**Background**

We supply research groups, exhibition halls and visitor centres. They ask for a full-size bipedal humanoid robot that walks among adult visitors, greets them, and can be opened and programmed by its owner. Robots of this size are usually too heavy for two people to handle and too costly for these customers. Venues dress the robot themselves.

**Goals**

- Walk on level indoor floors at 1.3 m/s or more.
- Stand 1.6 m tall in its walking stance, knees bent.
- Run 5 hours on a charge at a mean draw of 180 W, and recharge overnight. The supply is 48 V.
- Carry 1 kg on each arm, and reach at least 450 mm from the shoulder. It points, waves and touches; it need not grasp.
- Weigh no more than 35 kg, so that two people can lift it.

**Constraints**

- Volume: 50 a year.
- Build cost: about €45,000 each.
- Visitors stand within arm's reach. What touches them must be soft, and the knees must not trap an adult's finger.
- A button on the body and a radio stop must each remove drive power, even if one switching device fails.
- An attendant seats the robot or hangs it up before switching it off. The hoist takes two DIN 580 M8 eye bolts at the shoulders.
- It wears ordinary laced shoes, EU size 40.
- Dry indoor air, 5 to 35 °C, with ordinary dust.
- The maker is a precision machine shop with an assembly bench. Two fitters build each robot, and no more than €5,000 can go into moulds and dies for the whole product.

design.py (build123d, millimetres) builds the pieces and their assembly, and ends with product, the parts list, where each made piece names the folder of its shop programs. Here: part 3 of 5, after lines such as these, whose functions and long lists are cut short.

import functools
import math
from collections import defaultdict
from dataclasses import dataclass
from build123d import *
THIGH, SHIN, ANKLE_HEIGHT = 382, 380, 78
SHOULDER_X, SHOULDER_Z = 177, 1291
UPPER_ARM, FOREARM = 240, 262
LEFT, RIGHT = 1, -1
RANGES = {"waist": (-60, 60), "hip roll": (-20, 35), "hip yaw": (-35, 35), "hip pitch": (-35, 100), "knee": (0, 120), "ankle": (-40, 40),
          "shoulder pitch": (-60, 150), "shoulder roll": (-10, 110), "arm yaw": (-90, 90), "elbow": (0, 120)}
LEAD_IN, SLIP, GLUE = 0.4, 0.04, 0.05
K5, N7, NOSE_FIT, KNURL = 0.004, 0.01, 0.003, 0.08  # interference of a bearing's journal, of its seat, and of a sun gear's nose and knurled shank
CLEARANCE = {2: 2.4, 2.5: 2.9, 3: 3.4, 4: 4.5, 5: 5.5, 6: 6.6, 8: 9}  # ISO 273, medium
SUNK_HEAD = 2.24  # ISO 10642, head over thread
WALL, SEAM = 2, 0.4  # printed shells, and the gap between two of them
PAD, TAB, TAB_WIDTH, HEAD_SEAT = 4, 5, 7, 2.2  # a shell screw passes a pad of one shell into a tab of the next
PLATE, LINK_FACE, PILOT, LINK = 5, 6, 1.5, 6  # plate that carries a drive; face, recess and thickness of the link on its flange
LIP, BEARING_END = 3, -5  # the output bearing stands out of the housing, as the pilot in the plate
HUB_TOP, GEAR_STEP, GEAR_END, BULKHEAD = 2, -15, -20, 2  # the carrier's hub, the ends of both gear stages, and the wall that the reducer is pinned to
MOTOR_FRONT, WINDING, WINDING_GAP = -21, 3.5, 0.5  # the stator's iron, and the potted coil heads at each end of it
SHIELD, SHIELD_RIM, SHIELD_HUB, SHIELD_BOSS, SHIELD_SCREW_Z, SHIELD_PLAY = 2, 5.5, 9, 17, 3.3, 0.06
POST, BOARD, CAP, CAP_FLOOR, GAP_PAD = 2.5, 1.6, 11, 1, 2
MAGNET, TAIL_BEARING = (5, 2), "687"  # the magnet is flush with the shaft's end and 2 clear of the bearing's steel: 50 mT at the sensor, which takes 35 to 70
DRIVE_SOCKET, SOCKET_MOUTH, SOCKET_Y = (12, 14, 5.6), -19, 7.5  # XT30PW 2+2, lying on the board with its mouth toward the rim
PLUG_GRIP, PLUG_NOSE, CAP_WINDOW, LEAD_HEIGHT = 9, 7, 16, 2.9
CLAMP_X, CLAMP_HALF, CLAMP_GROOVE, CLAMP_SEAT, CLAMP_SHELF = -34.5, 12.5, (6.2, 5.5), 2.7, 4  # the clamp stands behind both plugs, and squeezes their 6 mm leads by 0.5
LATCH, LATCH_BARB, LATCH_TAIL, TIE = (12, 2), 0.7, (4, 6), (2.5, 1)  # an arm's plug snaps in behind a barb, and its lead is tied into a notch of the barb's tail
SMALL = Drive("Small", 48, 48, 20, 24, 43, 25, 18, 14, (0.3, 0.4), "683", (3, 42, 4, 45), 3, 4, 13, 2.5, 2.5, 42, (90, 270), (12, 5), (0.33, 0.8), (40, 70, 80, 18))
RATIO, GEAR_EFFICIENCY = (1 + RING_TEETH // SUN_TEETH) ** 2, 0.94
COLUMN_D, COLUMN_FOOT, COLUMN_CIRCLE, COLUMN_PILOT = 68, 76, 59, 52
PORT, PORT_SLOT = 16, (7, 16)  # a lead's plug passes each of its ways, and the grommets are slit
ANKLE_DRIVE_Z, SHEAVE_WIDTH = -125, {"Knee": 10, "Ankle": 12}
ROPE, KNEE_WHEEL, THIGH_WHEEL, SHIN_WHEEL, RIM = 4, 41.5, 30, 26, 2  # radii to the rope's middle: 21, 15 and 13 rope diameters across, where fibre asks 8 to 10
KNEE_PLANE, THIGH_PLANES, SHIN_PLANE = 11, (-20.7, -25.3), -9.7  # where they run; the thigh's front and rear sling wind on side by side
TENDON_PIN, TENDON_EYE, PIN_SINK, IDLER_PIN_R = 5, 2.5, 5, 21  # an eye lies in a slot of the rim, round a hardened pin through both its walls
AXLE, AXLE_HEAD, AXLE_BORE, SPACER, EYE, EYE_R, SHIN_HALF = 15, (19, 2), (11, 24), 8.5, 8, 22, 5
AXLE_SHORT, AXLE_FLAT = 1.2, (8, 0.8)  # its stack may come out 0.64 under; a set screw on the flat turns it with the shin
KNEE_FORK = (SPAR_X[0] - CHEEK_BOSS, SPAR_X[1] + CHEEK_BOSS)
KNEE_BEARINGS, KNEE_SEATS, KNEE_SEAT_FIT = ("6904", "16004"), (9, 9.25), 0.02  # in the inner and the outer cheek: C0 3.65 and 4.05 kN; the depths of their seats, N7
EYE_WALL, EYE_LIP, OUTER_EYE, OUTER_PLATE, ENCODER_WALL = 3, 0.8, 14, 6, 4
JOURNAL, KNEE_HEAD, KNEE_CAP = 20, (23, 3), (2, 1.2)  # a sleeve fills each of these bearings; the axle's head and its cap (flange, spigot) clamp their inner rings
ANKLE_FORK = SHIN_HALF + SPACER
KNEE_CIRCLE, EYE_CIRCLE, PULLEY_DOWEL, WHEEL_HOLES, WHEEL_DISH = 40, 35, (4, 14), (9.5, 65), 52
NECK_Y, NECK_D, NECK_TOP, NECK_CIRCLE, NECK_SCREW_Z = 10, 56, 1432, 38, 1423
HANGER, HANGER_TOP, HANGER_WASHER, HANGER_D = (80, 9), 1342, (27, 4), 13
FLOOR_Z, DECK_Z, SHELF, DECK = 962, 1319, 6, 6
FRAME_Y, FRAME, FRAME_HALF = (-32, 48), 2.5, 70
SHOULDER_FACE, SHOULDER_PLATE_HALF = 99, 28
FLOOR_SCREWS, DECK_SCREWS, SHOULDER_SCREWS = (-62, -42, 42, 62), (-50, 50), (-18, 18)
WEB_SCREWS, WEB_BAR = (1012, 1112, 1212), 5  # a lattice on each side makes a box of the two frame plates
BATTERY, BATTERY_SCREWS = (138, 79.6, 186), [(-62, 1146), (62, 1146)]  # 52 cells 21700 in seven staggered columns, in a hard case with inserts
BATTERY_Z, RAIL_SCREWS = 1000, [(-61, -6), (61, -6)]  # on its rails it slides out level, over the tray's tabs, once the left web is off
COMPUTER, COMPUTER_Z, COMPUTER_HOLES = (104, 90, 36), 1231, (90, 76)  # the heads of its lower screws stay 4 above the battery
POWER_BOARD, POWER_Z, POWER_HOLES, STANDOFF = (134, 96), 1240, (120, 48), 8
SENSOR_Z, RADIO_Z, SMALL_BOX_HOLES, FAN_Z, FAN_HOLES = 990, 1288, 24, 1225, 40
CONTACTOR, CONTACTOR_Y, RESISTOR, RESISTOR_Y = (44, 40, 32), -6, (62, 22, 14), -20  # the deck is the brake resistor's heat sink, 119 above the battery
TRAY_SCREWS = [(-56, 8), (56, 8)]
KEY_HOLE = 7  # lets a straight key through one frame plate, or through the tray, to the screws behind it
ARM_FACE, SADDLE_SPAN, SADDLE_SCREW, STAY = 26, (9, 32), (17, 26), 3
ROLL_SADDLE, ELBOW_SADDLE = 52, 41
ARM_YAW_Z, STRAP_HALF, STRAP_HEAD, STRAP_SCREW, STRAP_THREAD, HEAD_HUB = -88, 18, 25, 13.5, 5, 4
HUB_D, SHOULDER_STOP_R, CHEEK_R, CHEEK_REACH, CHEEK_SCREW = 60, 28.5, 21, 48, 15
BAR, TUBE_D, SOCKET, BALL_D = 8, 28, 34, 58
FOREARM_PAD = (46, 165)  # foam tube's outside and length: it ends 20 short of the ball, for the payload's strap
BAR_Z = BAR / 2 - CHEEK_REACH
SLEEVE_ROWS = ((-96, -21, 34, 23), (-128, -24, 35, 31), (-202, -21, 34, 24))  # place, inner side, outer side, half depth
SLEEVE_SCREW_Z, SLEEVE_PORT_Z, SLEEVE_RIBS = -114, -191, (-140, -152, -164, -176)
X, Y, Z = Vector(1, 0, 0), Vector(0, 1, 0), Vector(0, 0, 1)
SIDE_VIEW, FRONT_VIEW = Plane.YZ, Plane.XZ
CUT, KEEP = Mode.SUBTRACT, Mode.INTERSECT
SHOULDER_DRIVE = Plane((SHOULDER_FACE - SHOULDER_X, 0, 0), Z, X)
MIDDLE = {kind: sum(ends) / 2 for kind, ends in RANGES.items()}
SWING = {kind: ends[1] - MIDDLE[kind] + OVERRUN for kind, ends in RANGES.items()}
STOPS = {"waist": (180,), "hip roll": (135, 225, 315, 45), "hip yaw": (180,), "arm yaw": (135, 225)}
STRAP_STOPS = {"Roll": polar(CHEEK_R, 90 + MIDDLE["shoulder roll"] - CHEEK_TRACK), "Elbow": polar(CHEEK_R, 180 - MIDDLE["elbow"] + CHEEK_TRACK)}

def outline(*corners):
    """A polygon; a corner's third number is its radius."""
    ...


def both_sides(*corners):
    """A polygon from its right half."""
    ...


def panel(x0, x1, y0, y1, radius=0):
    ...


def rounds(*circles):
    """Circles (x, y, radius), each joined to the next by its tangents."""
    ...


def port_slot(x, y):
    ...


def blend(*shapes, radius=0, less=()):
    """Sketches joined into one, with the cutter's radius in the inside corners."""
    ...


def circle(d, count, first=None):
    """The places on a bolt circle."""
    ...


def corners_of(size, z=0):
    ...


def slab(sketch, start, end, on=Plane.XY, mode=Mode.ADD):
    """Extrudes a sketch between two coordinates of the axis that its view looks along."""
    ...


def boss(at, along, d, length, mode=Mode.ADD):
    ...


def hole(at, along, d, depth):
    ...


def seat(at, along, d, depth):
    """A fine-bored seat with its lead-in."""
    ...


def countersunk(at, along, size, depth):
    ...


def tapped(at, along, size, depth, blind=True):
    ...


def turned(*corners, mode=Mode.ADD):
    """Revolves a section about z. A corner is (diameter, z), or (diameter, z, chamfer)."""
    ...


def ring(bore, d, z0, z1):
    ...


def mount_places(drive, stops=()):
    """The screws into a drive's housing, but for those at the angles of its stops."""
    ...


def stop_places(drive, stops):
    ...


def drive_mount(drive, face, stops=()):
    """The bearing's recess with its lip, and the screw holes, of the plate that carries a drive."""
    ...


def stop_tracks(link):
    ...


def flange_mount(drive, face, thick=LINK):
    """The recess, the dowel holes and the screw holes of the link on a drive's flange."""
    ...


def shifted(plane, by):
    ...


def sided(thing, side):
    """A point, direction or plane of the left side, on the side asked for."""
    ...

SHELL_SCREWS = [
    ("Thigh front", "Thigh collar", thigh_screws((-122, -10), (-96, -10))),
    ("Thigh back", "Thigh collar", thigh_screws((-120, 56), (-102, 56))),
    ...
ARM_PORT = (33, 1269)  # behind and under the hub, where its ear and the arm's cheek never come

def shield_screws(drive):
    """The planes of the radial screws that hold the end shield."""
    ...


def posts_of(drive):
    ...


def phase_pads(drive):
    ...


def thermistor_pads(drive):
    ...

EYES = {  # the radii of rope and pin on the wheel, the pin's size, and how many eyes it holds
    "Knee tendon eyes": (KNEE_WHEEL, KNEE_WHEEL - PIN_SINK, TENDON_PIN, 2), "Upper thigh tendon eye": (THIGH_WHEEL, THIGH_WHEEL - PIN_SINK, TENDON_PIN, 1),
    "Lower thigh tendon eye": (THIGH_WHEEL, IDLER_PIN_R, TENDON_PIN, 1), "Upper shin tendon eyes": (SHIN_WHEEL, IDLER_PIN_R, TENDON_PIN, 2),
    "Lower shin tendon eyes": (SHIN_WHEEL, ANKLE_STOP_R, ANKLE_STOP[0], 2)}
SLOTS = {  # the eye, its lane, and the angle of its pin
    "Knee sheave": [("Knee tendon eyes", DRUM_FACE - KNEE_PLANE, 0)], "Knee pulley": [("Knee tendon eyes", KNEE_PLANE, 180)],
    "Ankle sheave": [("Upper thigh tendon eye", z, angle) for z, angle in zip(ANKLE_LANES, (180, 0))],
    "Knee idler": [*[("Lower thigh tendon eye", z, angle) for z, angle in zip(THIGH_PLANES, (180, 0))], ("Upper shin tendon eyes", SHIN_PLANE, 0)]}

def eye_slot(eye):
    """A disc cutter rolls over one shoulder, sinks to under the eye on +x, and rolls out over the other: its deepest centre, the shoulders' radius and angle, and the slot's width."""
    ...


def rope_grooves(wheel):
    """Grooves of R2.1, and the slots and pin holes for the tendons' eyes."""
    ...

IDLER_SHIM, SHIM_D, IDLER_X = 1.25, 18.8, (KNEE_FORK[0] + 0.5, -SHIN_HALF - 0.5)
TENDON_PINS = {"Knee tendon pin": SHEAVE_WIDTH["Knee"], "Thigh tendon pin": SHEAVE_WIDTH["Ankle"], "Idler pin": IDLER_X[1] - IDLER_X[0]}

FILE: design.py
def make_ankle_pulley():
    d, outer = 2 * (SHIN_WHEEL + RIM), IDLER_X[1]
    with BuildPart() as part:
        turned((24, -ANKLE_FORK), (d, -ANKLE_FORK, LEAD_IN), (d, outer, LEAD_IN), (24, outer))
        rope_grooves("Ankle pulley")
        for x, y in circle(EYE_CIRCLE, 4):
            tapped((x, y, -ANKLE_FORK), Z, 3, outer + ANKLE_FORK, blind=False)
        for x, y in circle(EYE_CIRCLE, 2, 0):  # two dowels share the rope's pull into the lug, in holes reamed through both
            hole((x, y, -ANKLE_FORK), Z, PULLEY_DOWEL[0], outer + ANKLE_FORK)
    return part.part


def axle(length, middle, head_size=AXLE_HEAD, thread=12):
    """z = 0 is under the head, and the shin's middle lies so far from it. It ends short, so that its cap always clamps the stack."""
    end, (head, top), (bore, deep), (wide, flat) = AXLE_SHORT - length, head_size, AXLE_BORE, AXLE_FLAT
    floor = top - min(deep, middle - wide / 2)
    with BuildPart() as part:
        turned((0, floor), (bore, floor), (bore, top), (head, top, LEAD_IN), (head, 0), (AXLE - 0.02, 0), (AXLE - 0.02, end, 0.6), (0, end))
        tapped((0, 0, end), Z, 5, thread)
        slab(panel(AXLE / 2 - flat, AXLE, -AXLE, AXLE), -middle - wide / 2, -middle + wide / 2, mode=CUT)
    return part.part


def make_magnet_holder():
    """An aluminium plug in the axle's bore, which keeps the steel 3 from the encoder magnet's poles. z is the axle's."""
    top, plug = AXLE_HEAD[1], AXLE_BORE[0] - GLUE
    with BuildPart() as part:
        turned((0, -4), (plug, -4, LEAD_IN), (plug, top), (AXLE, top), (AXLE, top + 1), (5.1, top + 1), (5.1, top - 1), (0, top - 1))
    return part.part


KNEE_ENDS = (KNEE_FORK[0] - KNEE_SEATS[0] + KNEE_CAP[1], KNEE_FORK[1] + KNEE_SEATS[1])  # the end of the cap's spigot, and the underside of the axle's head
KNEE_NECK = OUTER_EYE - 1 - KNEE_SEATS[1]


def make_knee_axle():
    """A neck on its head carries the magnet through the cheek's wall."""
    tail, head = KNEE_ENDS
    with BuildPart() as part:
        add(axle(head - tail, head, KNEE_HEAD, 13))
        ring(AXLE_BORE[0], AXLE, KNEE_HEAD[1], KNEE_NECK + AXLE_HEAD[1])
    return part.part


def make_knee_sleeve():
    """z = 0 is its shoulder. The collar is stepped, so that it touches only the inner ring of the idler's bearing."""
    end, collar, step = KNEE_SEATS[0] - KNEE_CAP[1] - 0.3, KNEE_HEAD[0], -0.9
    with BuildPart() as part:
        turned((AXLE, -IDLER_SHIM, LEAD_IN), (SHIM_D, -IDLER_SHIM), (SHIM_D, step), (collar, step, 0.2), (collar, 0), (JOURNAL + K5, 0), (JOURNAL + K5, end, LEAD_IN), (AXLE, end, LEAD_IN))
    return part.part


def make_knee_axle_cap():
    flange, spigot = KNEE_CAP
    top = flange + spigot
    with BuildPart() as part:
        turned((0, 0), (JOURNAL - 0.1, 0, LEAD_IN), (JOURNAL - 0.1, spigot), (KNEE_HEAD[0], spigot, 0.2), (KNEE_HEAD[0], top, LEAD_IN), (0, top))
        countersunk((0, 0, top), -Z, 5, top)
    return part.part


def make_ankle_axle():
    return axle(2 * ANKLE_FORK + 14, ANKLE_FORK + 7)


def make_axle_cap():
    with BuildPart() as part:
        turned((0, 0), (19, 0), (19, 4, 1), (0, 4))
        countersunk((0, 0, 4), -Z, 5, 4)
    return part.part


def make_axle_spacer():
    with BuildPart() as part:
        ring(AXLE + 0.1, 17.8, 0, SPACER)
    return part.part


def tendon(radius, span):
    """Both slings, round a wheel at the origin and a second at x = span. They are drawn unbroken past their eyes and through the turnbuckle"""
    with BuildPart() as part:
        with BuildLine() as path:
            Line((0, radius), (span, radius))
            ThreePointArc((span, radius), (span + radius, 0), (span, -radius))
            Line((span, -radius), (0, -radius))
            ThreePointArc((0, -radius), (-radius, 0), (0, radius))
        with BuildSketch(Plane((0, radius, 0), z_dir=X)):
            Circle(ROPE / 2)
        sweep(path=path.wire())
    return part.part


def make_knee_tendon():
    return tendon(KNEE_WHEEL, THIGH)


def make_thigh_tendon():
    """Each sling runs in its own lane. Their wraps, which grow and shrink, are drawn as one whole turn round each wheel"""
    span, lane = THIGH + ANKLE_DRIVE_Z, (THIGH_PLANES[0] - THIGH_PLANES[1]) / 2
    with BuildPart() as part:
        for x in (0, span):
            with BuildSketch(Plane.XZ) as wraps:
                add(rounds((x + THIGH_WHEEL, -lane, ROPE / 2), (x + THIGH_WHEEL, lane, ROPE / 2)))
            revolve(wraps.sketch, Axis((x, 0, 0), Z))
        for way in (1, -1):
            boss((0, -way * THIGH_WHEEL, way * lane), X, ROPE - 0.1, span)
    return part.part


def make_shin_tendon():
    return tendon(SHIN_WHEEL, SHIN)


def make_turnbuckle():
    """A barrel and two lock nuts on a left-hand and a right-hand M5 jaw, whose pins hold the eyes of the front sling's two lengths. All are one body"""
    with BuildPart() as part:
        for way in (1, -1):
            turned((0, 0), (5, 0), (5, way * 21), (8, way * 21, 1), (8, way * 33, 1), (0, way * 33))
        for start, length in ((-17, 2.7), (-14, 28), (14.3, 2.7)):
            with BuildSketch(Plane.XY.offset(start)):
                RegularPolygon(3.5, 6, major_radius=False)
            extrude(amount=length)
        hole((0, 0, -33), Z, ROPE, 66)
    return part.part


def make_joint_encoder():
    with BuildPart() as part:
        slab(rounds((0, -EYE_CIRCLE / 2, 3.5), (0, 0, 14), (0, EYE_CIRCLE / 2, 3.5)), 0, 2)
        boss((0, 0, 0), Z, 25, 6.5)
        hole((0, 0, 0), Z, 21, 3)
        for x, y in circle(EYE_CIRCLE, 2, 90):
            hole((x, y, 0), Z, CLEARANCE[2.5], 2)
    return part.part


def make_tendon_eye(name):
    """The end of a sling, or of both, round its pin on +x. It is drawn from where it leaves the wrap, as a piece of its own"""
    radius, on, pin, count = EYES[name]
    half, outside = min(count * TENDON_EYE, ROPE) / 2, on > radius
    throat = math.degrees(math.acos(radius / on)) if outside else 0.7 * eye_slot(name)[2]
    with BuildPart() as part:
        slab(blend(*[rounds((on, 0, pin / 2 + TENDON_EYE), (*polar(radius, way * throat), ROPE / 2)) for way in (1, -1)[:count]]), -half, half)
        slab(rounds((0, 0, radius + math.copysign(ROPE / 2, on - radius))), -half, half, mode=CUT if outside else KEEP)
        hole((on, 0, -half), Z, pin, 2 * half)
    return part.part


# ======== Torso frame

def edge_threads(places):
    for x, z in places:
        tapped((x, FRAME_Y[0], z), Y, 3, 7)
        tapped((x, FRAME_Y[1], z), -Y, 3, 7)


FLOOR_EDGE = [(x, FLOOR_Z + SHELF / 2) for x in FLOOR_SCREWS]
DECK_EDGE = [(x, DECK_Z + DECK / 2) for x in DECK_SCREWS]
WEB_EDGE = [(side * (FRAME_HALF + PLATE / 2), z) for side in (LEFT, RIGHT) for z in WEB_SCREWS]
CONTACTOR_SCREWS = [(CONTACTOR_Y + way * SMALL_BOX_HOLES / 2, WEB_SCREWS[-1]) for way in (1, -1)]
SHOULDER_STOP = polar(SHOULDER_STOP_R, 180 - MIDDLE["shoulder pitch"])
SHOULDER_EDGE = [(side * (SHOULDER_FACE + PLATE / 2), SHOULDER_Z + z) for side in (LEFT, RIGHT) for z in SHOULDER_SCREWS]


def make_torso_floor():
    with BuildPart() as part:
        slab(panel(-FRAME_HALF, FRAME_HALF, *FRAME_Y, 3), FLOOR_Z, FLOOR_Z + SHELF)
        seat((0, 0, FLOOR_Z), Z, COLUMN_PILOT, SHELF)
        for x, y in circle(COLUMN_CIRCLE, 6, 0):
            countersunk((x, y, FLOOR_Z + SHELF), -Z, 4, SHELF)
        for side in (LEFT, RIGHT):
            slab(panel(side * 37, side * 51.5, -16, 30, 6.5), FLOOR_Z, FLOOR_Z + SHELF, mode=CUT)
        for x, y in TRAY_SCREWS + RAIL_SCREWS:
            tapped((x, y, FLOOR_Z), Z, 3, SHELF, blind=False)
        edge_threads(FLOOR_EDGE)
    return part.part


def make_torso_deck():
    with BuildPart() as part:
        slab(panel(-92, 92, *FRAME_Y, 3), DECK_Z, DECK_Z + DECK)
        hole((0, NECK_Y, DECK_Z), Z, 22, DECK)
        for x, y in circle(NECK_CIRCLE, 4):
            countersunk((x, NECK_Y + y, DECK_Z), Z, 4, DECK)
        for side in (LEFT, RIGHT):
            slab(panel(side * 32, side * 68, FRAME_Y[0] + 13, FRAME_Y[1] - 13, 8), DECK_Z, DECK_Z + DECK, mode=CUT)
            seat((side * HANGER[0], HANGER[1], DECK_Z), Z, HANGER_D, DECK)
        for x, y in box_holes(RESISTOR_Y):
            hole((x, y, DECK_Z), Z, CLEARANCE[3], DECK)
        edge_threads(DECK_EDGE)
    return part.part


def shoulder_plate(side):
    """About the shoulder's axis, in the middle of the robot."""
    with BuildPart() as part:
        slab(panel(*FRAME_Y, -SHOULDER_PLATE_HALF, SHOULDER_PLATE_HALF, 3), side * SHOULDER_FACE, side * (SHOULDER_FACE + PLATE), SIDE_VIEW)
        drive_mount(SMALL, sided(shifted(SHOULDER_DRIVE, X * SHOULDER_X), side))
        y, z = ARM_PORT[0], SHOULDER_Z - ARM_PORT[1]  # the lead is laid into the grommet's seat from the edge; each arm uses one seat
        for way in (1, -1):
            slab(blend(rounds((y, way * z, 3.5)), panel(y - 3, y + 3, way * z, way * 40)), side * SHOULDER_FACE, side * (SHOULDER_FACE + PLATE), SIDE_VIEW, CUT)
            tapped((side * SHOULDER_FACE, SHOULDER_STOP[0], way * SHOULDER_STOP[1]), X * side, 3, PLATE, blind=False)
        edge_threads([(side * (SHOULDER_FACE + PLATE / 2), z) for z in SHOULDER_SCREWS])
    return part.part


def make_shoulder_plate():
    return shoulder_plate(LEFT)


def make_side_web():
    """x = 0 is its inner face. Each bay has one diagonal."""
    front, rear, bar = FRAME_Y[0] + WEB_BAR, FRAME_Y[1] - WEB_BAR, 3.5
    with BuildPart() as part:
        slab(panel(*FRAME_Y, WEB_SCREWS[0] - 4, WEB_SCREWS[-1] + 4, 1), 0, PLATE, SIDE_VIEW)
        for (low, high), (a, b) in zip(zip(WEB_SCREWS, WEB_SCREWS[1:]), ((front, rear), (rear, front))):
            slab(outline((a, low + bar + 4, 4.5), (b + math.copysign(3, a - b), high - bar, 4.5), (a, high - bar, 4.5)), 0, PLATE, SIDE_VIEW, CUT)
            slab(outline((b, high - bar - 4, 4.5), (a + math.copysign(3, b - a), low + bar, 4.5), (b, low + bar, 4.5)), 0, PLATE, SIDE_VIEW, CUT)
        for y, z in CONTACTOR_SCREWS:
            hole((0, y, z), X, CLEARANCE[3], PLATE)
        edge_threads([(PLATE / 2, z) for z in WEB_SCREWS])
    return part.part


def make_battery_rails():
    floor, half = FLOOR_Z + SHELF, BATTERY[0] / 2
    with BuildPart() as part:
        slab(panel(-half, half, FRAME_Y[0] + 6, FRAME_Y[1] - 6, 5), floor, BATTERY_Z)
        slab(panel(WALL - half, half - WALL, FRAME_Y[0] + 6 + WALL, FRAME_Y[1] - 6 - WALL, 3), floor, BATTERY_Z, mode=CUT)
        for x, y in RAIL_SCREWS:
            boss((x, y, floor), Z, 15, 3)
            hole((x, y, floor), Z, CLEARANCE[3], 3)
    return part.part


def frame_sketch(holes, windows):
    """A frame plate seen from the front. holes are (x, z, d)."""
    waist, wide, top = FRAME_HALF + PLATE + 2, SHOULDER_FACE + PLATE + 2, DECK_Z + DECK + 1
    with BuildSketch() as sketch:
        add(both_sides((30, FLOOR_Z + 1), (36, FLOOR_Z - 2), (FRAME_HALF, FLOOR_Z - 2, 2), (FRAME_HALF, 990, 10), (waist, 1008, 5), (waist, 1200, 20), (wide, SHOULDER_Z - 28, 5), (wide, top, 6)))
        for window in (*windows, both_sides((56, 1016, 10), (56, 1106, 6)), both_sides((56, 1118, 6), (56, 1170, 6)), *[outline((s * 44, 1275, 4), (s * 90, 1275, 4), (s * 90, 1308, 4), (s * 44, 1308, 4)) for s in (LEFT, RIGHT)]):
            add(window, mode=CUT)
        for x, z, d in (*holes, *[(x, z, CLEARANCE[3]) for x, z in FLOOR_EDGE + DECK_EDGE + SHOULDER_EDGE + WEB_EDGE + BATTERY_SCREWS]):
            with Locations((x, z)):
                Circle(d / 2, mode=CUT)
    return sketch.sketch


def box_holes(z):
    return [(side * SMALL_BOX_HOLES / 2, z) for side in (LEFT, RIGHT)]


FAN_SCREWS = corners_of((FAN_HOLES, FAN_HOLES), FAN_Z)[::3]


def make_front_frame():
    holes = [(x, z, CLEARANCE[3]) for x, z in corners_of(COMPUTER_HOLES, COMPUTER_Z) + box_holes(SENSOR_Z)]
    holes += [(x, z, KEY_HOLE) for x, z in corners_of(POWER_HOLES, POWER_Z)]
    with BuildPart() as part:
        slab(frame_sketch(holes, [panel(-34, 34, 1184, 1306, 6)]), 0, FRAME)
        for x, z in box_holes(SENSOR_Z):
            countersunk((x, z, 0), Z, 3, FRAME)
    return part.part


def make_rear_frame():
    holes = [(x, z, 4.2) for x, z in corners_of(POWER_HOLES, POWER_Z)] + [(x, z, CLEARANCE[3]) for x, z in box_holes(RADIO_Z) + FAN_SCREWS]
    holes += [(x, z, KEY_HOLE) for x, z in corners_of(COMPUTER_HOLES, COMPUTER_Z)]
    with BuildPart() as part:
        slab(frame_sketch(holes, [rounds((0, FAN_Z, 23)), panel(-56, 56, 980, 1004, 6), *[panel(side * 30, side * 50, 1202, 1254, 6) for side in (LEFT, RIGHT)]]), 0, FRAME)
    return part.part


def make_power_board():
    with BuildPart() as part:
        slab(panel(-POWER_BOARD[0] / 2, POWER_BOARD[0] / 2, -POWER_BOARD[1] / 2, POWER_BOARD[1] / 2), 0, BOARD)
        for x, y in corners_of(POWER_HOLES):
            hole((x, y, 0), Z, 3.2, BOARD)
    return part.part


BATTERY_Y = (sum(FRAME_Y) / 2 - BATTERY[1] / 2, sum(FRAME_Y) / 2 + BATTERY[1] / 2)


def make_battery():
    with BuildPart() as part:
        slab(panel(-BATTERY[0] / 2, BATTERY[0] / 2, *BATTERY_Y, 3), 0, BATTERY[2])
        slab(panel(-4, 20, 30, 150), BATTERY[0] / 2, BATTERY[0] / 2 + 0.8, SIDE_VIEW)  # pull strap
        for x, z in BATTERY_SCREWS:
            for y, way in zip(BATTERY_Y, (Y, -Y)):
                hole((x, y, z - BATTERY_Z), way, 3, 7)
    return part.part


def cased(size, holes, fins=0):
    """A bought box that stands on z = 0, with M3 threads in its base."""
    with BuildPart() as part:
        slab(panel(-size[0] / 2, size[0] / 2, -size[1] / 2, size[1] / 2, 4), 0, size[2])
        for x, y in holes:
            hole((x, y, 0), Z, 3, 7)
        if fins:
            with BuildSketch(Plane.XY.offset(size[2])):
                with GridLocations(8, 1, fins, 1):
                    Rectangle(5, size[1])
            extrude(amount=-10, mode=CUT)
    return part.part


def make_computer():
    return cased(COMPUTER, corners_of(COMPUTER_HOLES), 11)


def make_inertial_sensor():
    return cased((34, 24, 12), box_holes(0))


def make_radio():
    return cased((50, 30, 12), box_holes(0))


def make_contactor():
    return cased(CONTACTOR, box_holes(0))


def make_brake_resistor():
    return cased(RESISTOR, box_holes(0))


def make_fan():
    with BuildPart() as part:
        add(cased((50, 50, 10), corners_of((FAN_HOLES, FAN_HOLES))))
        hole((0, 0, 0), Z, 47, 10)
        boss((0, 0, 0), Z, 20, 9)
        with Locations((0, 0, 5)):
            with PolarLocations(16.5, 7):
                Box(15, 9, 0.8, rotation=(40, 0, 0))
    return part.part


def button(head):
    with BuildPart() as part:
        turned((0, -26), (14, -26), (14, -12), (16, -12), (16, 0), (20, 0), *head)
    return part.part


def make_stop_button():
    return button(((20, 4), (12, 4), (12, 9), (30, 9), (30, 18, 3), (0, 18)))


def make_power_button():
    return button(((20, 2, 0.5), (13, 2), (13, 3), (0, 3)))


def make_charge_socket():
    with BuildPart() as part:
        turned((0, -13), (12, -13), (12, -9), (16, -9), (16, 0), (19, 0), (19, 2), (13, 2), (13, -7), (0, -7))
    return part.part


# ======== Arms

CHEEK_HOLES = [(CHEEK_REACH, way * CHEEK_SCREW) for way in (1, -1)]


def make_shoulder_hub():
    base, cheek, top = SHOULDER_DRIVE.origin.X + LINK_FACE, -ARM_FACE - LINK_FACE, 5 - CHEEK_REACH
    with BuildPart() as part:
        boss((base, 0, 0), X, HUB_D, top - base)
        slab(blend(rounds((0, 0, HUB_D / 2)), panel(cheek, 0, -CHEEK_R, CHEEK_R), radius=8.5), top - 10, top, SIDE_VIEW)
        hole((base + LINK, 0, 0), X, HUB_D - 9, top - base)
        flange_mount(SMALL, SHOULDER_DRIVE)
        stop_tracks("Shoulder hub")
        for reach, z in CHEEK_HOLES:
            tapped((-reach, cheek, z), Y, 4, 7.2)
    return part.part


def make_arm_cheek():
    """On the flange of the shoulder's roll drive, and on that of the elbow."""
    end = CHEEK_REACH + 6
    with BuildPart() as part:
        slab(blend(rounds((0, 0, CHEEK_R)), outline((0, -CHEEK_R), (end, -CHEEK_R, 4), (end, CHEEK_R, 4), (0, CHEEK_R))), LINK_FACE, LINK_FACE + LINK)
        flange_mount(SMALL, Plane.XY)
        stop_tracks("Arm cheek")
        for x, y in CHEEK_HOLES:
            countersunk((x, y, LINK_FACE + LINK), -Z, 4, LINK)
    return part.part


def cradle():
    """The saddle's end, in a drive's frame: it lies along +x."""
    return blend(panel(*SADDLE_SPAN, -SMALL.d / 2, SMALL.d / 2), less=[rounds((0, 0, SMALL.d / 2 + 0.3))])


SADDLE_HOLES = [(SADDLE_SCREW[1], way * SADDLE_SCREW[0]) for way in (1, -1)]
ROLL_REACH, ELBOW_REACH = PLATE / 2 - ARM_YAW_Z, UPPER_ARM + ARM_YAW_Z - LINK_FACE - HEAD_HUB - LINK / 2


def strap_holes(reach):
    return [(reach, way * STRAP_SCREW) for way in (1, -1)]


def saddle(length):
    with BuildPart() as part:
        slab(cradle(), -length, 0)
        slab(panel(-12, 12, 5 - length, -5, 5.5), 0, SADDLE_SPAN[1], SIDE_VIEW, CUT)
        for x, y in SADDLE_HOLES:
            tapped((x, y, 0), -Z, 3, 8)
            tapped((x, y, -length), Z, 3, 8)
    return part.part


def make_roll_saddle():
    return saddle(ROLL_SADDLE)


def make_elbow_saddle():
    return saddle(ELBOW_SADDLE)


def strap(reach, stop=None):
    """A side of the upper arm, from a saddle to the cross plate at x = reach. One side carries the drive and its stop screw, the other stays it."""
    carries = stop is not None
    half, thick, end = STRAP_HEAD if carries else SMALL.d / 2, PLATE if carries else STAY, reach + 4
    with BuildPart() as part:
        arm = outline((SADDLE_SPAN[1], -half), (SADDLE_SPAN[1] + 4, -STRAP_HALF), (end, -STRAP_HALF), (end, STRAP_HALF), (SADDLE_SPAN[1] + 4, STRAP_HALF), (SADDLE_SPAN[1], half))
        head = blend(rounds((0, 0, half)), panel(0, SADDLE_SPAN[1], -half, half)) if carries else cradle()
        slab(blend(head, arm, radius=6.5), 0, thick)
        if reach > 100:
            slab(rounds((50, 0, 9), (reach - 36, 0, 9)), 0, thick, mode=CUT)
            tapped((UPPER_ARM + SLEEVE_SCREW_Z, 0, thick), -Z, 3, thick, blind=False)
        if carries:
            drive_mount(SMALL, Plane.XY)
            for way in (1, -1):
                tapped((stop[0], way * stop[1], thick), -Z, 3, thick, blind=False)
        for x, y in SADDLE_HOLES + strap_holes(reach):
            countersunk((x, y, thick), -Z, 3, thick)
    return part.part


def make_roll_strap():
    return strap(ROLL_REACH, STRAP_STOPS["Roll"])


def make_roll_stay():
    return strap(ROLL_REACH)


def make_elbow_strap():
    return strap(ELBOW_REACH, STRAP_STOPS["Elbow"])


def make_elbow_stay():
    return strap(ELBOW_REACH)


def cross_plate(half, length, start, thick):
    """Between a strap at y = ARM_FACE and its stay."""
    near, far = ARM_FACE, ARM_FACE - length
    slab(both_sides((STRAP_HALF, far), (half, far + 10, 6), (half, near - 10, 6), (STRAP_HALF, near)), start, start + thick)
    for x in (-STRAP_SCREW, STRAP_SCREW):
        tapped((x, near, start + thick / 2), -Y, 3, STRAP_THREAD + 0.8)
        tapped((x, far, start + thick / 2), Y, 3, STRAP_THREAD + 0.8)


def make_arm_foot():
    with BuildPart() as part:
        cross_plate(SMALL.d / 2, ROLL_SADDLE, 0, PLATE)
        drive_mount(SMALL, Plane.XY, STOPS["arm yaw"])
    return part.part


def make_arm_head():
    with BuildPart() as part:
        cross_plate(19, ELBOW_SADDLE, LINK_FACE + HEAD_HUB, LINK)
        lug = polar(SMALL.mount[1] / 2, STOPS["arm yaw"][0] - SWING["arm yaw"])[1] - 2.75  # between the heads of the two stop screws
        slab(blend(rounds((0, 0, SMALL.flange / 2 + 2)), outline((-lug, 0), (lug, 0), (lug, 24, 2), (-lug, 24, 2)), radius=5.5), LINK_FACE, LINK_FACE + HEAD_HUB)
        flange_mount(SMALL, Plane.XY, LINK + HEAD_HUB)
    return part.part


def make_arm_sleeve():
    def sections(wall):
        halves = [(z, [(inner + wall, 20.5 - wall / 2), (inner + 12, y - wall), (outer - 12, y - wall), (outer - wall, 20.5 - wall / 2)]) for z, inner, outer, y in SLEEVE_ROWS]
        return [Plane.XY.offset(z) * outline(*half, *[(x, -y) for x, y in half[::-1]]) for z, half in halves]

    with BuildPart() as part:
        loft(sections(0), ruled=True)
        loft(sections(WALL), ruled=True, mode=CUT)
        with BuildPart(mode=CUT):
            for z in SLEEVE_RIBS:
                slab(panel(24, 40, -40, 40), z, z + 1.2)
            for y in (-12, 12):
                slab(panel(24, 40, y - 0.6, y + 0.6), SLEEVE_ROWS[-1][0], SLEEVE_ROWS[0][0])
            loft(sections(0.6), ruled=True, mode=CUT)
        for face, way in ((ARM_FACE + PLATE, X), (ARM_FACE - ELBOW_SADDLE - STAY, -X)):
            boss((face, 0, SLEEVE_SCREW_Z), way, 10, 3.5)
            hole((face, 0, SLEEVE_SCREW_Z), way, CLEARANCE[3], 8)
            hole(Vector(face, 0, SLEEVE_SCREW_Z) + way * 2, way, 6.4, 8)
        slab(port_slot(0, SLEEVE_PORT_Z), 0, 40, SIDE_VIEW, CUT)
        slab(panel(-CAP_WINDOW, CAP_WINDOW, SLEEVE_PORT_Z - 16, SLEEVE_PORT_Z, 3), -40, 0, SIDE_VIEW, CUT)  # over the elbow's plug
    return part.part


def make_elbow_bar():
    cheek = ARM_FACE + LINK_FACE
    with BuildPart() as part:
        slab(outline((-ARM_FACE, -15, 10), (cheek, -CHEEK_R), (cheek, CHEEK_R), (-ARM_FACE, 15, 10)), BAR_Z - BAR, BAR_Z)
        for x in (-8, 8):
            countersunk((x, 0, BAR_Z), -Z, 4, BAR)
        for reach, y in CHEEK_HOLES:
            tapped((cheek, y, -reach), -X, 4, 8)
    return part.part


SOCKET_FLOOR, BALL_SEAT = 8, 6
TUBE_LENGTH = FOREARM + BAR_Z - BAR - SOCKET_FLOOR + BALL_SEAT


def make_forearm_socket():
    with BuildPart() as part:
        turned((8, 0), (TUBE_D + 4, 0), (TUBE_D + 4, SOCKET, LEAD_IN), (TUBE_D + 0.2, SOCKET, LEAD_IN), (TUBE_D + 0.2, SOCKET_FLOOR), (8, SOCKET_FLOOR))
        for x in (-8, 8):
            tapped((x, 0, 0), Z, 4, SOCKET_FLOOR, blind=False)
    return part.part


def make_forearm_tube():
    with BuildPart() as part:
        turned((TUBE_D - 3, 0), (TUBE_D, 0, 0.5), (TUBE_D, TUBE_LENGTH, 0.5), (TUBE_D - 3, TUBE_LENGTH))
    return part.part


def make_forearm_pad():
    """Foam over the socket and the tube. It is drawn as it lies, stretched over the socket."""
    (d, length), wide, narrow, step = FOREARM_PAD, TUBE_D + 4.2, TUBE_D + 0.1, SOCKET + 0.2
    with BuildPart() as part:
        turned((wide, 0), (d, 0), (d, length), (narrow, length), (narrow, step), (wide, step))
    return part.part


def make_ball_hand():
    with BuildPart() as part:
        Sphere(BALL_D / 2)
        turned((0, -BALL_SEAT), (TUBE_D + 0.1, -BALL_SEAT), (TUBE_D + 0.8, BALL_D / 2), (0, BALL_D / 2), mode=CUT)
    return part.part


# ======== Standard parts

def make_screw(standard, d, length):
    heads = {"ISO4762": {2.5: (4.5, 2.5), 3: (5.5, 3), 4: (7, 4), 5: (8.5, 5), 8: (13, 8)}, "ISO7380": {3: (5.7, 1.65)}, "TAPPING": {2.2: (4.2, 1.8), 2.9: (5.5, 2.4)}}
    with BuildPart() as part:
        if standard == "ISO4026":
            top = 0
            turned((0, 0), (d, 0), (d, -length, 0.5), (0, -length))
        elif standard == "ISO10642":
            top = 0
            turned((0, 0), (SUNK_HEAD * d, 0), (d, -(SUNK_HEAD - 1) * d / 2), (d, -length), (0, -length))
        else:
            head, top = heads[standard][d]
            turned((0, top), (head, top, 0.1 * d if standard == "ISO4762" else top / 2), (head, 0), (d, 0), (d, -length), (0, -length))
        with BuildSketch(Plane.XY.offset(top)):
            RegularPolygon(0.38 * d, 6)
        extrude(amount=-0.35 * d, mode=CUT)
    return part.part


def make_ring(bore, d, width):
    with BuildPart() as part:
        ring(bore, d, 0, width)
    return part.part


GROMMETS = {4: (7, PLATE), 6: (PORT, WALL), 10: (PORT, WALL)}  # by cable: the wall's hole and thickness


def make_grommet(bore):
    d, wall = GROMMETS[bore]
    with BuildPart() as part:
        turned((bore, 2), (d + 3, 2, 1), (d + 3, 0), (d, 0), (d, -wall), (d + 2, -wall), (d + 2, -wall - 1.2, 0.6), (bore, -wall - 1.2))
    return part.part


def make_nut(d, flats, high):
    with BuildPart() as part:
        with BuildSketch():
            RegularPolygon(flats / 2, 6, major_radius=False)
            Circle(d / 2, mode=CUT)
        extrude(amount=high)
    return part.part


BALL_BEARINGS = {"683": (3, 4.3, 7, 3), "684": (4, 5.6, 9, 4), "687": (7, 8.9, 14, 5), "6902": (15, 19.2, 28, 7),
                 "6904": (JOURNAL, 25.5, 37, 9), "16004": (JOURNAL, 27, 42, 8)}  # bore, inner ring, outside, width


def make_inner_ring(number):
    bore, land, _, width = BALL_BEARINGS[number]
    return make_ring(bore, land, width)


def make_outer_ring(number):
    _, land, d, width = BALL_BEARINGS[number]
    return make_ring(land + 0.1, d, width)


# ======== The robot: each copy's place, its link, its joins and its step

PLACES, BODIES = defaultdict(list), defaultdict(list, pelvis=[])
JOINS, JOINTS, COUPLES, DRIVES, ORDER, CABLES, TOOLS = [], [], [], [], [], [], []
LINKS = {"pelvis": Location(), "torso": Location()}
SCREW_NAMES = {"ISO10642": "Sunk screw", "ISO7380": "Button screw", "ISO4762": "Cap screw", "ISO4026": "Set screw", "TAPPING": "Shell screw"}
SCREWS, DRAWN, SOCKETS, CAPS = {}, {}, {}, {}
SIDES = {LEFT: "left", RIGHT: "right"}


def point(link, at):
    return (LINKS[link] * Pos(*at)).position


def direction(link, way):
    return point(link, way) - point(link, (0, 0, 0))


def copy(name, link, place=Location()):
    """One more copy of a piece, placed in its link's frame."""
    PLACES[name].append(LINKS[link] * (place.location if isinstance(place, Plane) else place))
    BODIES[link].append(f"{name}-{len(PLACES[name])}")
    return BODIES[link][-1]


def put(what, link, way, travel=60):
    return {"put": [what] if isinstance(what, str) else list(what), "from": direction(link, way), "travel": travel}


def group(name, steps):
    ORDER.append({"group": name, "steps": steps})
    return "@" + name


def screws(standard, d, length, link, heads, way):
    """Screws whose heads look the same way, as one step."""
    size = f"{d}x{length}" if standard == "TAPPING" else f"M{d}x{length}"
    name = f"{SCREW_NAMES[standard]} {size}"
    SCREWS[name] = f"{standard} {size}"
    return put([copy(name, link, Plane(Vector(at), z_dir=way)) for at in heads], link, way, length + 4)

def shell_screws(link, *shells):
    return [screws("TAPPING", 2.2, 6.5, link, [plane.from_local_coords((0, 0, -HEAD_SEAT))], plane.z_dir)
            for over, _, places in SHELL_SCREWS if over in shells for plane, _ in places]


def on_face(face, places, z):
    return [face.from_local_coords((x, y, z)) for x, y in places]


def mount_screws(drive, link, face, stops=()):
    """Through the plate into the housing. They clamp the bearing's outer ring and the reducer between the two."""
    size, length = drive.mount[0], drive.mount_length
    step = screws("ISO10642", size, length, link, on_face(face, mount_places(drive, stops), PLATE), face.z_dir)
    if stops:
        step["put"] += screws("ISO4762", size, length, link, on_face(face, stop_places(drive, stops), PLATE), face.z_dir)["put"]
    return step


def flange_screws(drive, link, face, thick=LINK):
    """Through the link and the flange into the planet carrier."""
    length = max(stock for stock in (16, 20, 25) if stock < thick + LINK_FACE - BEARING_END)
    return screws("ISO10642", drive.screw, length, link, on_face(face, circle(drive.output_circle, drive.screws), LINK_FACE + thick), face.z_dir)


def bearing(number, outer_link, outer_place, inner_link, inner_place=None):
    return [copy(f"Bearing {number} outer", outer_link, outer_place), copy(f"Bearing {number} inner", inner_link, inner_place or outer_place)]


def hinge(name, on, moves, at, axis, **more):
    JOINTS.append({"name": name, "type": "hinge", "on": on, "moves": moves, "at": point(moves, at), "axis": direction(moves, axis), **more})


def axis_of(prefix, kind, on, moves, frame, axis, drawn, at=(0, 0, 0)):
    """A driven axis, and the frame of the link that it moves."""
    LINKS[moves], DRAWN[prefix + kind] = frame, drawn
    hinge(prefix + kind, on, moves, at, axis, range=[round(end - drawn, 1) for end in RANGES[kind]])


def socket_place(drive, face, slot):
    return Plane(face.location * Pos(SOCKET_MOUTH, slot * SOCKET_Y, drive.end - POST - BOARD))


def lead_clamp(link, shelf, way):
    return [put(copy("Lead clamp", link, shelf), link, way, 30), screws("TAPPING", 2.2, 6.5, link, on_face(shelf, [(0, 0)], CLAMP_SEAT), shelf.z_dir)]


def plugs(drive, joint, link, face, slots=(1, -1)):
    """The leads' plugs are pushed into a drive's sockets from the rim; then the leads are clamped or tied."""
    names = [copy("Lead plug", link, socket_place(drive, face, slot)) for slot in slots]
    JOINS.extend([name, SOCKETS[joint, slot], "press"] for name, slot in zip(names, slots))
    pushed = put(names, link, -face.x_dir, (PLUG_GRIP + LATCH_TAIL[1] if drive is SMALL else PLUG_NOSE) + 1)
    if drive is not SMALL:
        return [pushed, *lead_clamp(link, Plane(face.from_local_coords((CLAMP_X, 0, drive.end - POST - BOARD)), face.x_dir, -face.z_dir), -face.z_dir)]
    ties = [copy("Cable tie", link, socket_place(drive, face, slot).location * Pos(-PLUG_GRIP - 1.5 - TIE[0], 0, -LEAD_HEIGHT)) for slot in slots]
    JOINS.extend([name, CAPS[joint], how] for pieces, how in ((names, "snap"), (ties, "tie")) for name in pieces)
    return [pushed, {"put": ties, "in_place": "tied"}]


def joint_drive(drive, joint, link, face, out, out_face, peak, speed, turns=None, **more):
    """Builds a drive aside. Its housing is on link and its flange on out; turns names the flange's hinge, if a tendon lies between that and the joint."""
    size, rotor, turns = drive.name, f"{joint} rotor", turns or joint
    LINKS[rotor] = LINKS[link] * face.location
    housing, outer, annulus, stator, shield = (copy(f"{size} {name}", link, face) for name in ("housing", "output bearing outer", "ring gear", "stator", "end shield"))
    flange, inner, carrier = (copy(f"{size} {name}", out, out_face) for name in ("flange", "output bearing inner", "planet carrier"))
    sun, shaft, magnets = (copy(f"{size} {name}", rotor) for name in ("sun gear", "rotor shaft", "rotor"))
    nose, tail = HUB_TOP - BALL_BEARINGS[drive.nose_bearing][3], drive.end + SHIELD_HUB - BALL_BEARINGS[TAIL_BEARING][3]
    front = bearing(drive.nose_bearing, out, out_face.offset(nose), rotor, Pos(Z=nose))
    rear = bearing(TAIL_BEARING, link, face.offset(tail), rotor, Pos(Z=tail))
    magnet = copy("Encoder magnet", rotor, Pos(Z=drive.end))
    limb = "Arm" if drive is SMALL else "Leg"
    pad, cap = (copy(f"{limb} {name}", link, face.offset(drive.end)) for name in ("gap pad", "drive cap"))
    board = copy(f"{limb} driver board", link, face.offset(drive.end - POST - BOARD))
    sockets = [copy("Drive socket", link, socket_place(drive, face, slot)) for slot in (1, -1)]
    SOCKETS[joint, 1], SOCKETS[joint, -1], CAPS[joint] = *sockets, cap
    JOINS.extend([[outer, housing, "press"], [flange, inner, "press"], [stator, housing, "glue"], [sun, shaft, "press"], [magnets, shaft, "glue"], [front[0], carrier, "glue"], [front[1], sun, "press"],
                  [rear[1], shaft, "press"], [magnet, shaft, "glue"], [pad, shield, "glue"], *[[socket, board, "solder"] for socket in sockets]])
    if drive.key_hole > drive.pin:  # anaerobic retaining compound fills the room round the ring gear's pins, so that all four bear without backlash
        JOINS.append([annulus, housing, "glue"])
    hinge(rotor, link, rotor, (0, 0, drive.end + 3), Z)
    follows = next(j for j in JOINTS if j["name"] == turns)
    sense = round(follows["axis"].dot(direction(rotor, Z))) * (1 if follows["moves"] == out else -1)
    COUPLES.append({"follows": rotor, "drive": turns, "ratio": sense * RATIO, "between": [sun, carrier], "unit": True})
    # where motor and gearing give more than peak, the driver's current limit sets it
    rated = min(math.floor(10 * drive.motor[0] * RATIO * GEAR_EFFICIENCY) / 10, peak)
    DRIVES.append({"joint": joint, "by": [stator, magnets], "rated": rated, "peak": peak, "speed": speed, "brake": False, **more})
    spindle = group(rotor, [{"put": [shaft]}, *[put(what, rotor, -Z, 30) for what in (magnets, rear, magnet)]])
    # while the shaft is pressed on the sun, the sun's tip is backed through the flange's bore
    steps = [{"put": [housing]}, put(stator, rotor, -Z, 40), *[put(what, rotor, Z, 40) for what in ([annulus, carrier, sun], front, [outer, inner], flange)],
             put(spindle, rotor, -Z, 40), put(shield, rotor, -Z, 20)]
    steps += [screws("ISO10642", 2, 5, link, [at.origin], at.z_dir) for at in (Plane(face.location * screw.location) for screw in shield_screws(drive))]
    steps += [put(what, rotor, -Z, 20) for what in (pad, board, sockets, cap)]
    steps.append(screws("ISO4762", 2.5, 10, link, on_face(face, posts_of(drive), drive.end - POST - BOARD - 4), -face.z_dir))
    for at in (*phase_pads(drive), thermistor_pads(drive)):
        cable(1.4 if drive is SMALL else 2.2, *[(link, face.from_local_coords((*at, z)), -face.z_dir) for z in (drive.shield_z + WINDING_GAP, drive.end - POST)])
    return group(f"{joint} drive", steps)


def grommet(bore, link, at, way):
    return put(copy(f"Grommet {bore}", link, Plane(Vector(at), z_dir=way)), link, way, 10)


def cable(d, *through):
    CABLES.append({"d": d, "finish": "black rubber", "through": [[link, point(link, at), direction(link, Vector(way).normalized())] for link, at, way in through]})


def pin_eyes(link, wheel, place, pin, start, way, winds=1):
    """The tendons' eyes are tucked into a wheel's slots, and the pins pressed through them from the side way. winds is the way in which the front sling leaves its pin."""
    slots, pins, eyes = SLOTS[wheel.split("-")[0]], {}, []
    for eye, z, angle in slots:
        turn = place.location * Rot(Z=angle)
        if angle not in pins:
            pins[angle] = copy(pin, link, turn * Pos(EYES[eye][1], 0, start))
            JOINS.append([pins[angle], wheel, "press"])
        eyes.append(copy(eye, link, turn * Pos(Z=z) * Rot(X=90 + 90 * winds - angle)))
        JOINS.append([eyes[-1], pins[angle], "linked"])
    return [{"put": eyes, "in_place": "threaded"}, put(pins.values(), link, place.z_dir * way, TENDON_PINS[pin] + 2)]


def lay_tendon(name, link, lanes, ends, radius, buckle_z, turned_by):
    """The slings are laid in their grooves and tensioned. buckle_z is where the turnbuckle stands at mid travel, from which the wheels are turned_by degrees away."""
    way = 1 if lanes[0] >= lanes[-1] else -1
    rope = copy(name, link, Plane((sum(lanes) / len(lanes), 0, ends[way < 0]), -Z * way, X * way))
    buckle = copy("Turnbuckle", link, Pos(lanes[0], -radius, buckle_z - radius * math.radians(turned_by)))
    JOINS.append([buckle, rope, "linked"])
    return rope, [{"put": [rope], "in_place": "wound"}, {"put": [buckle], "along": rope}]
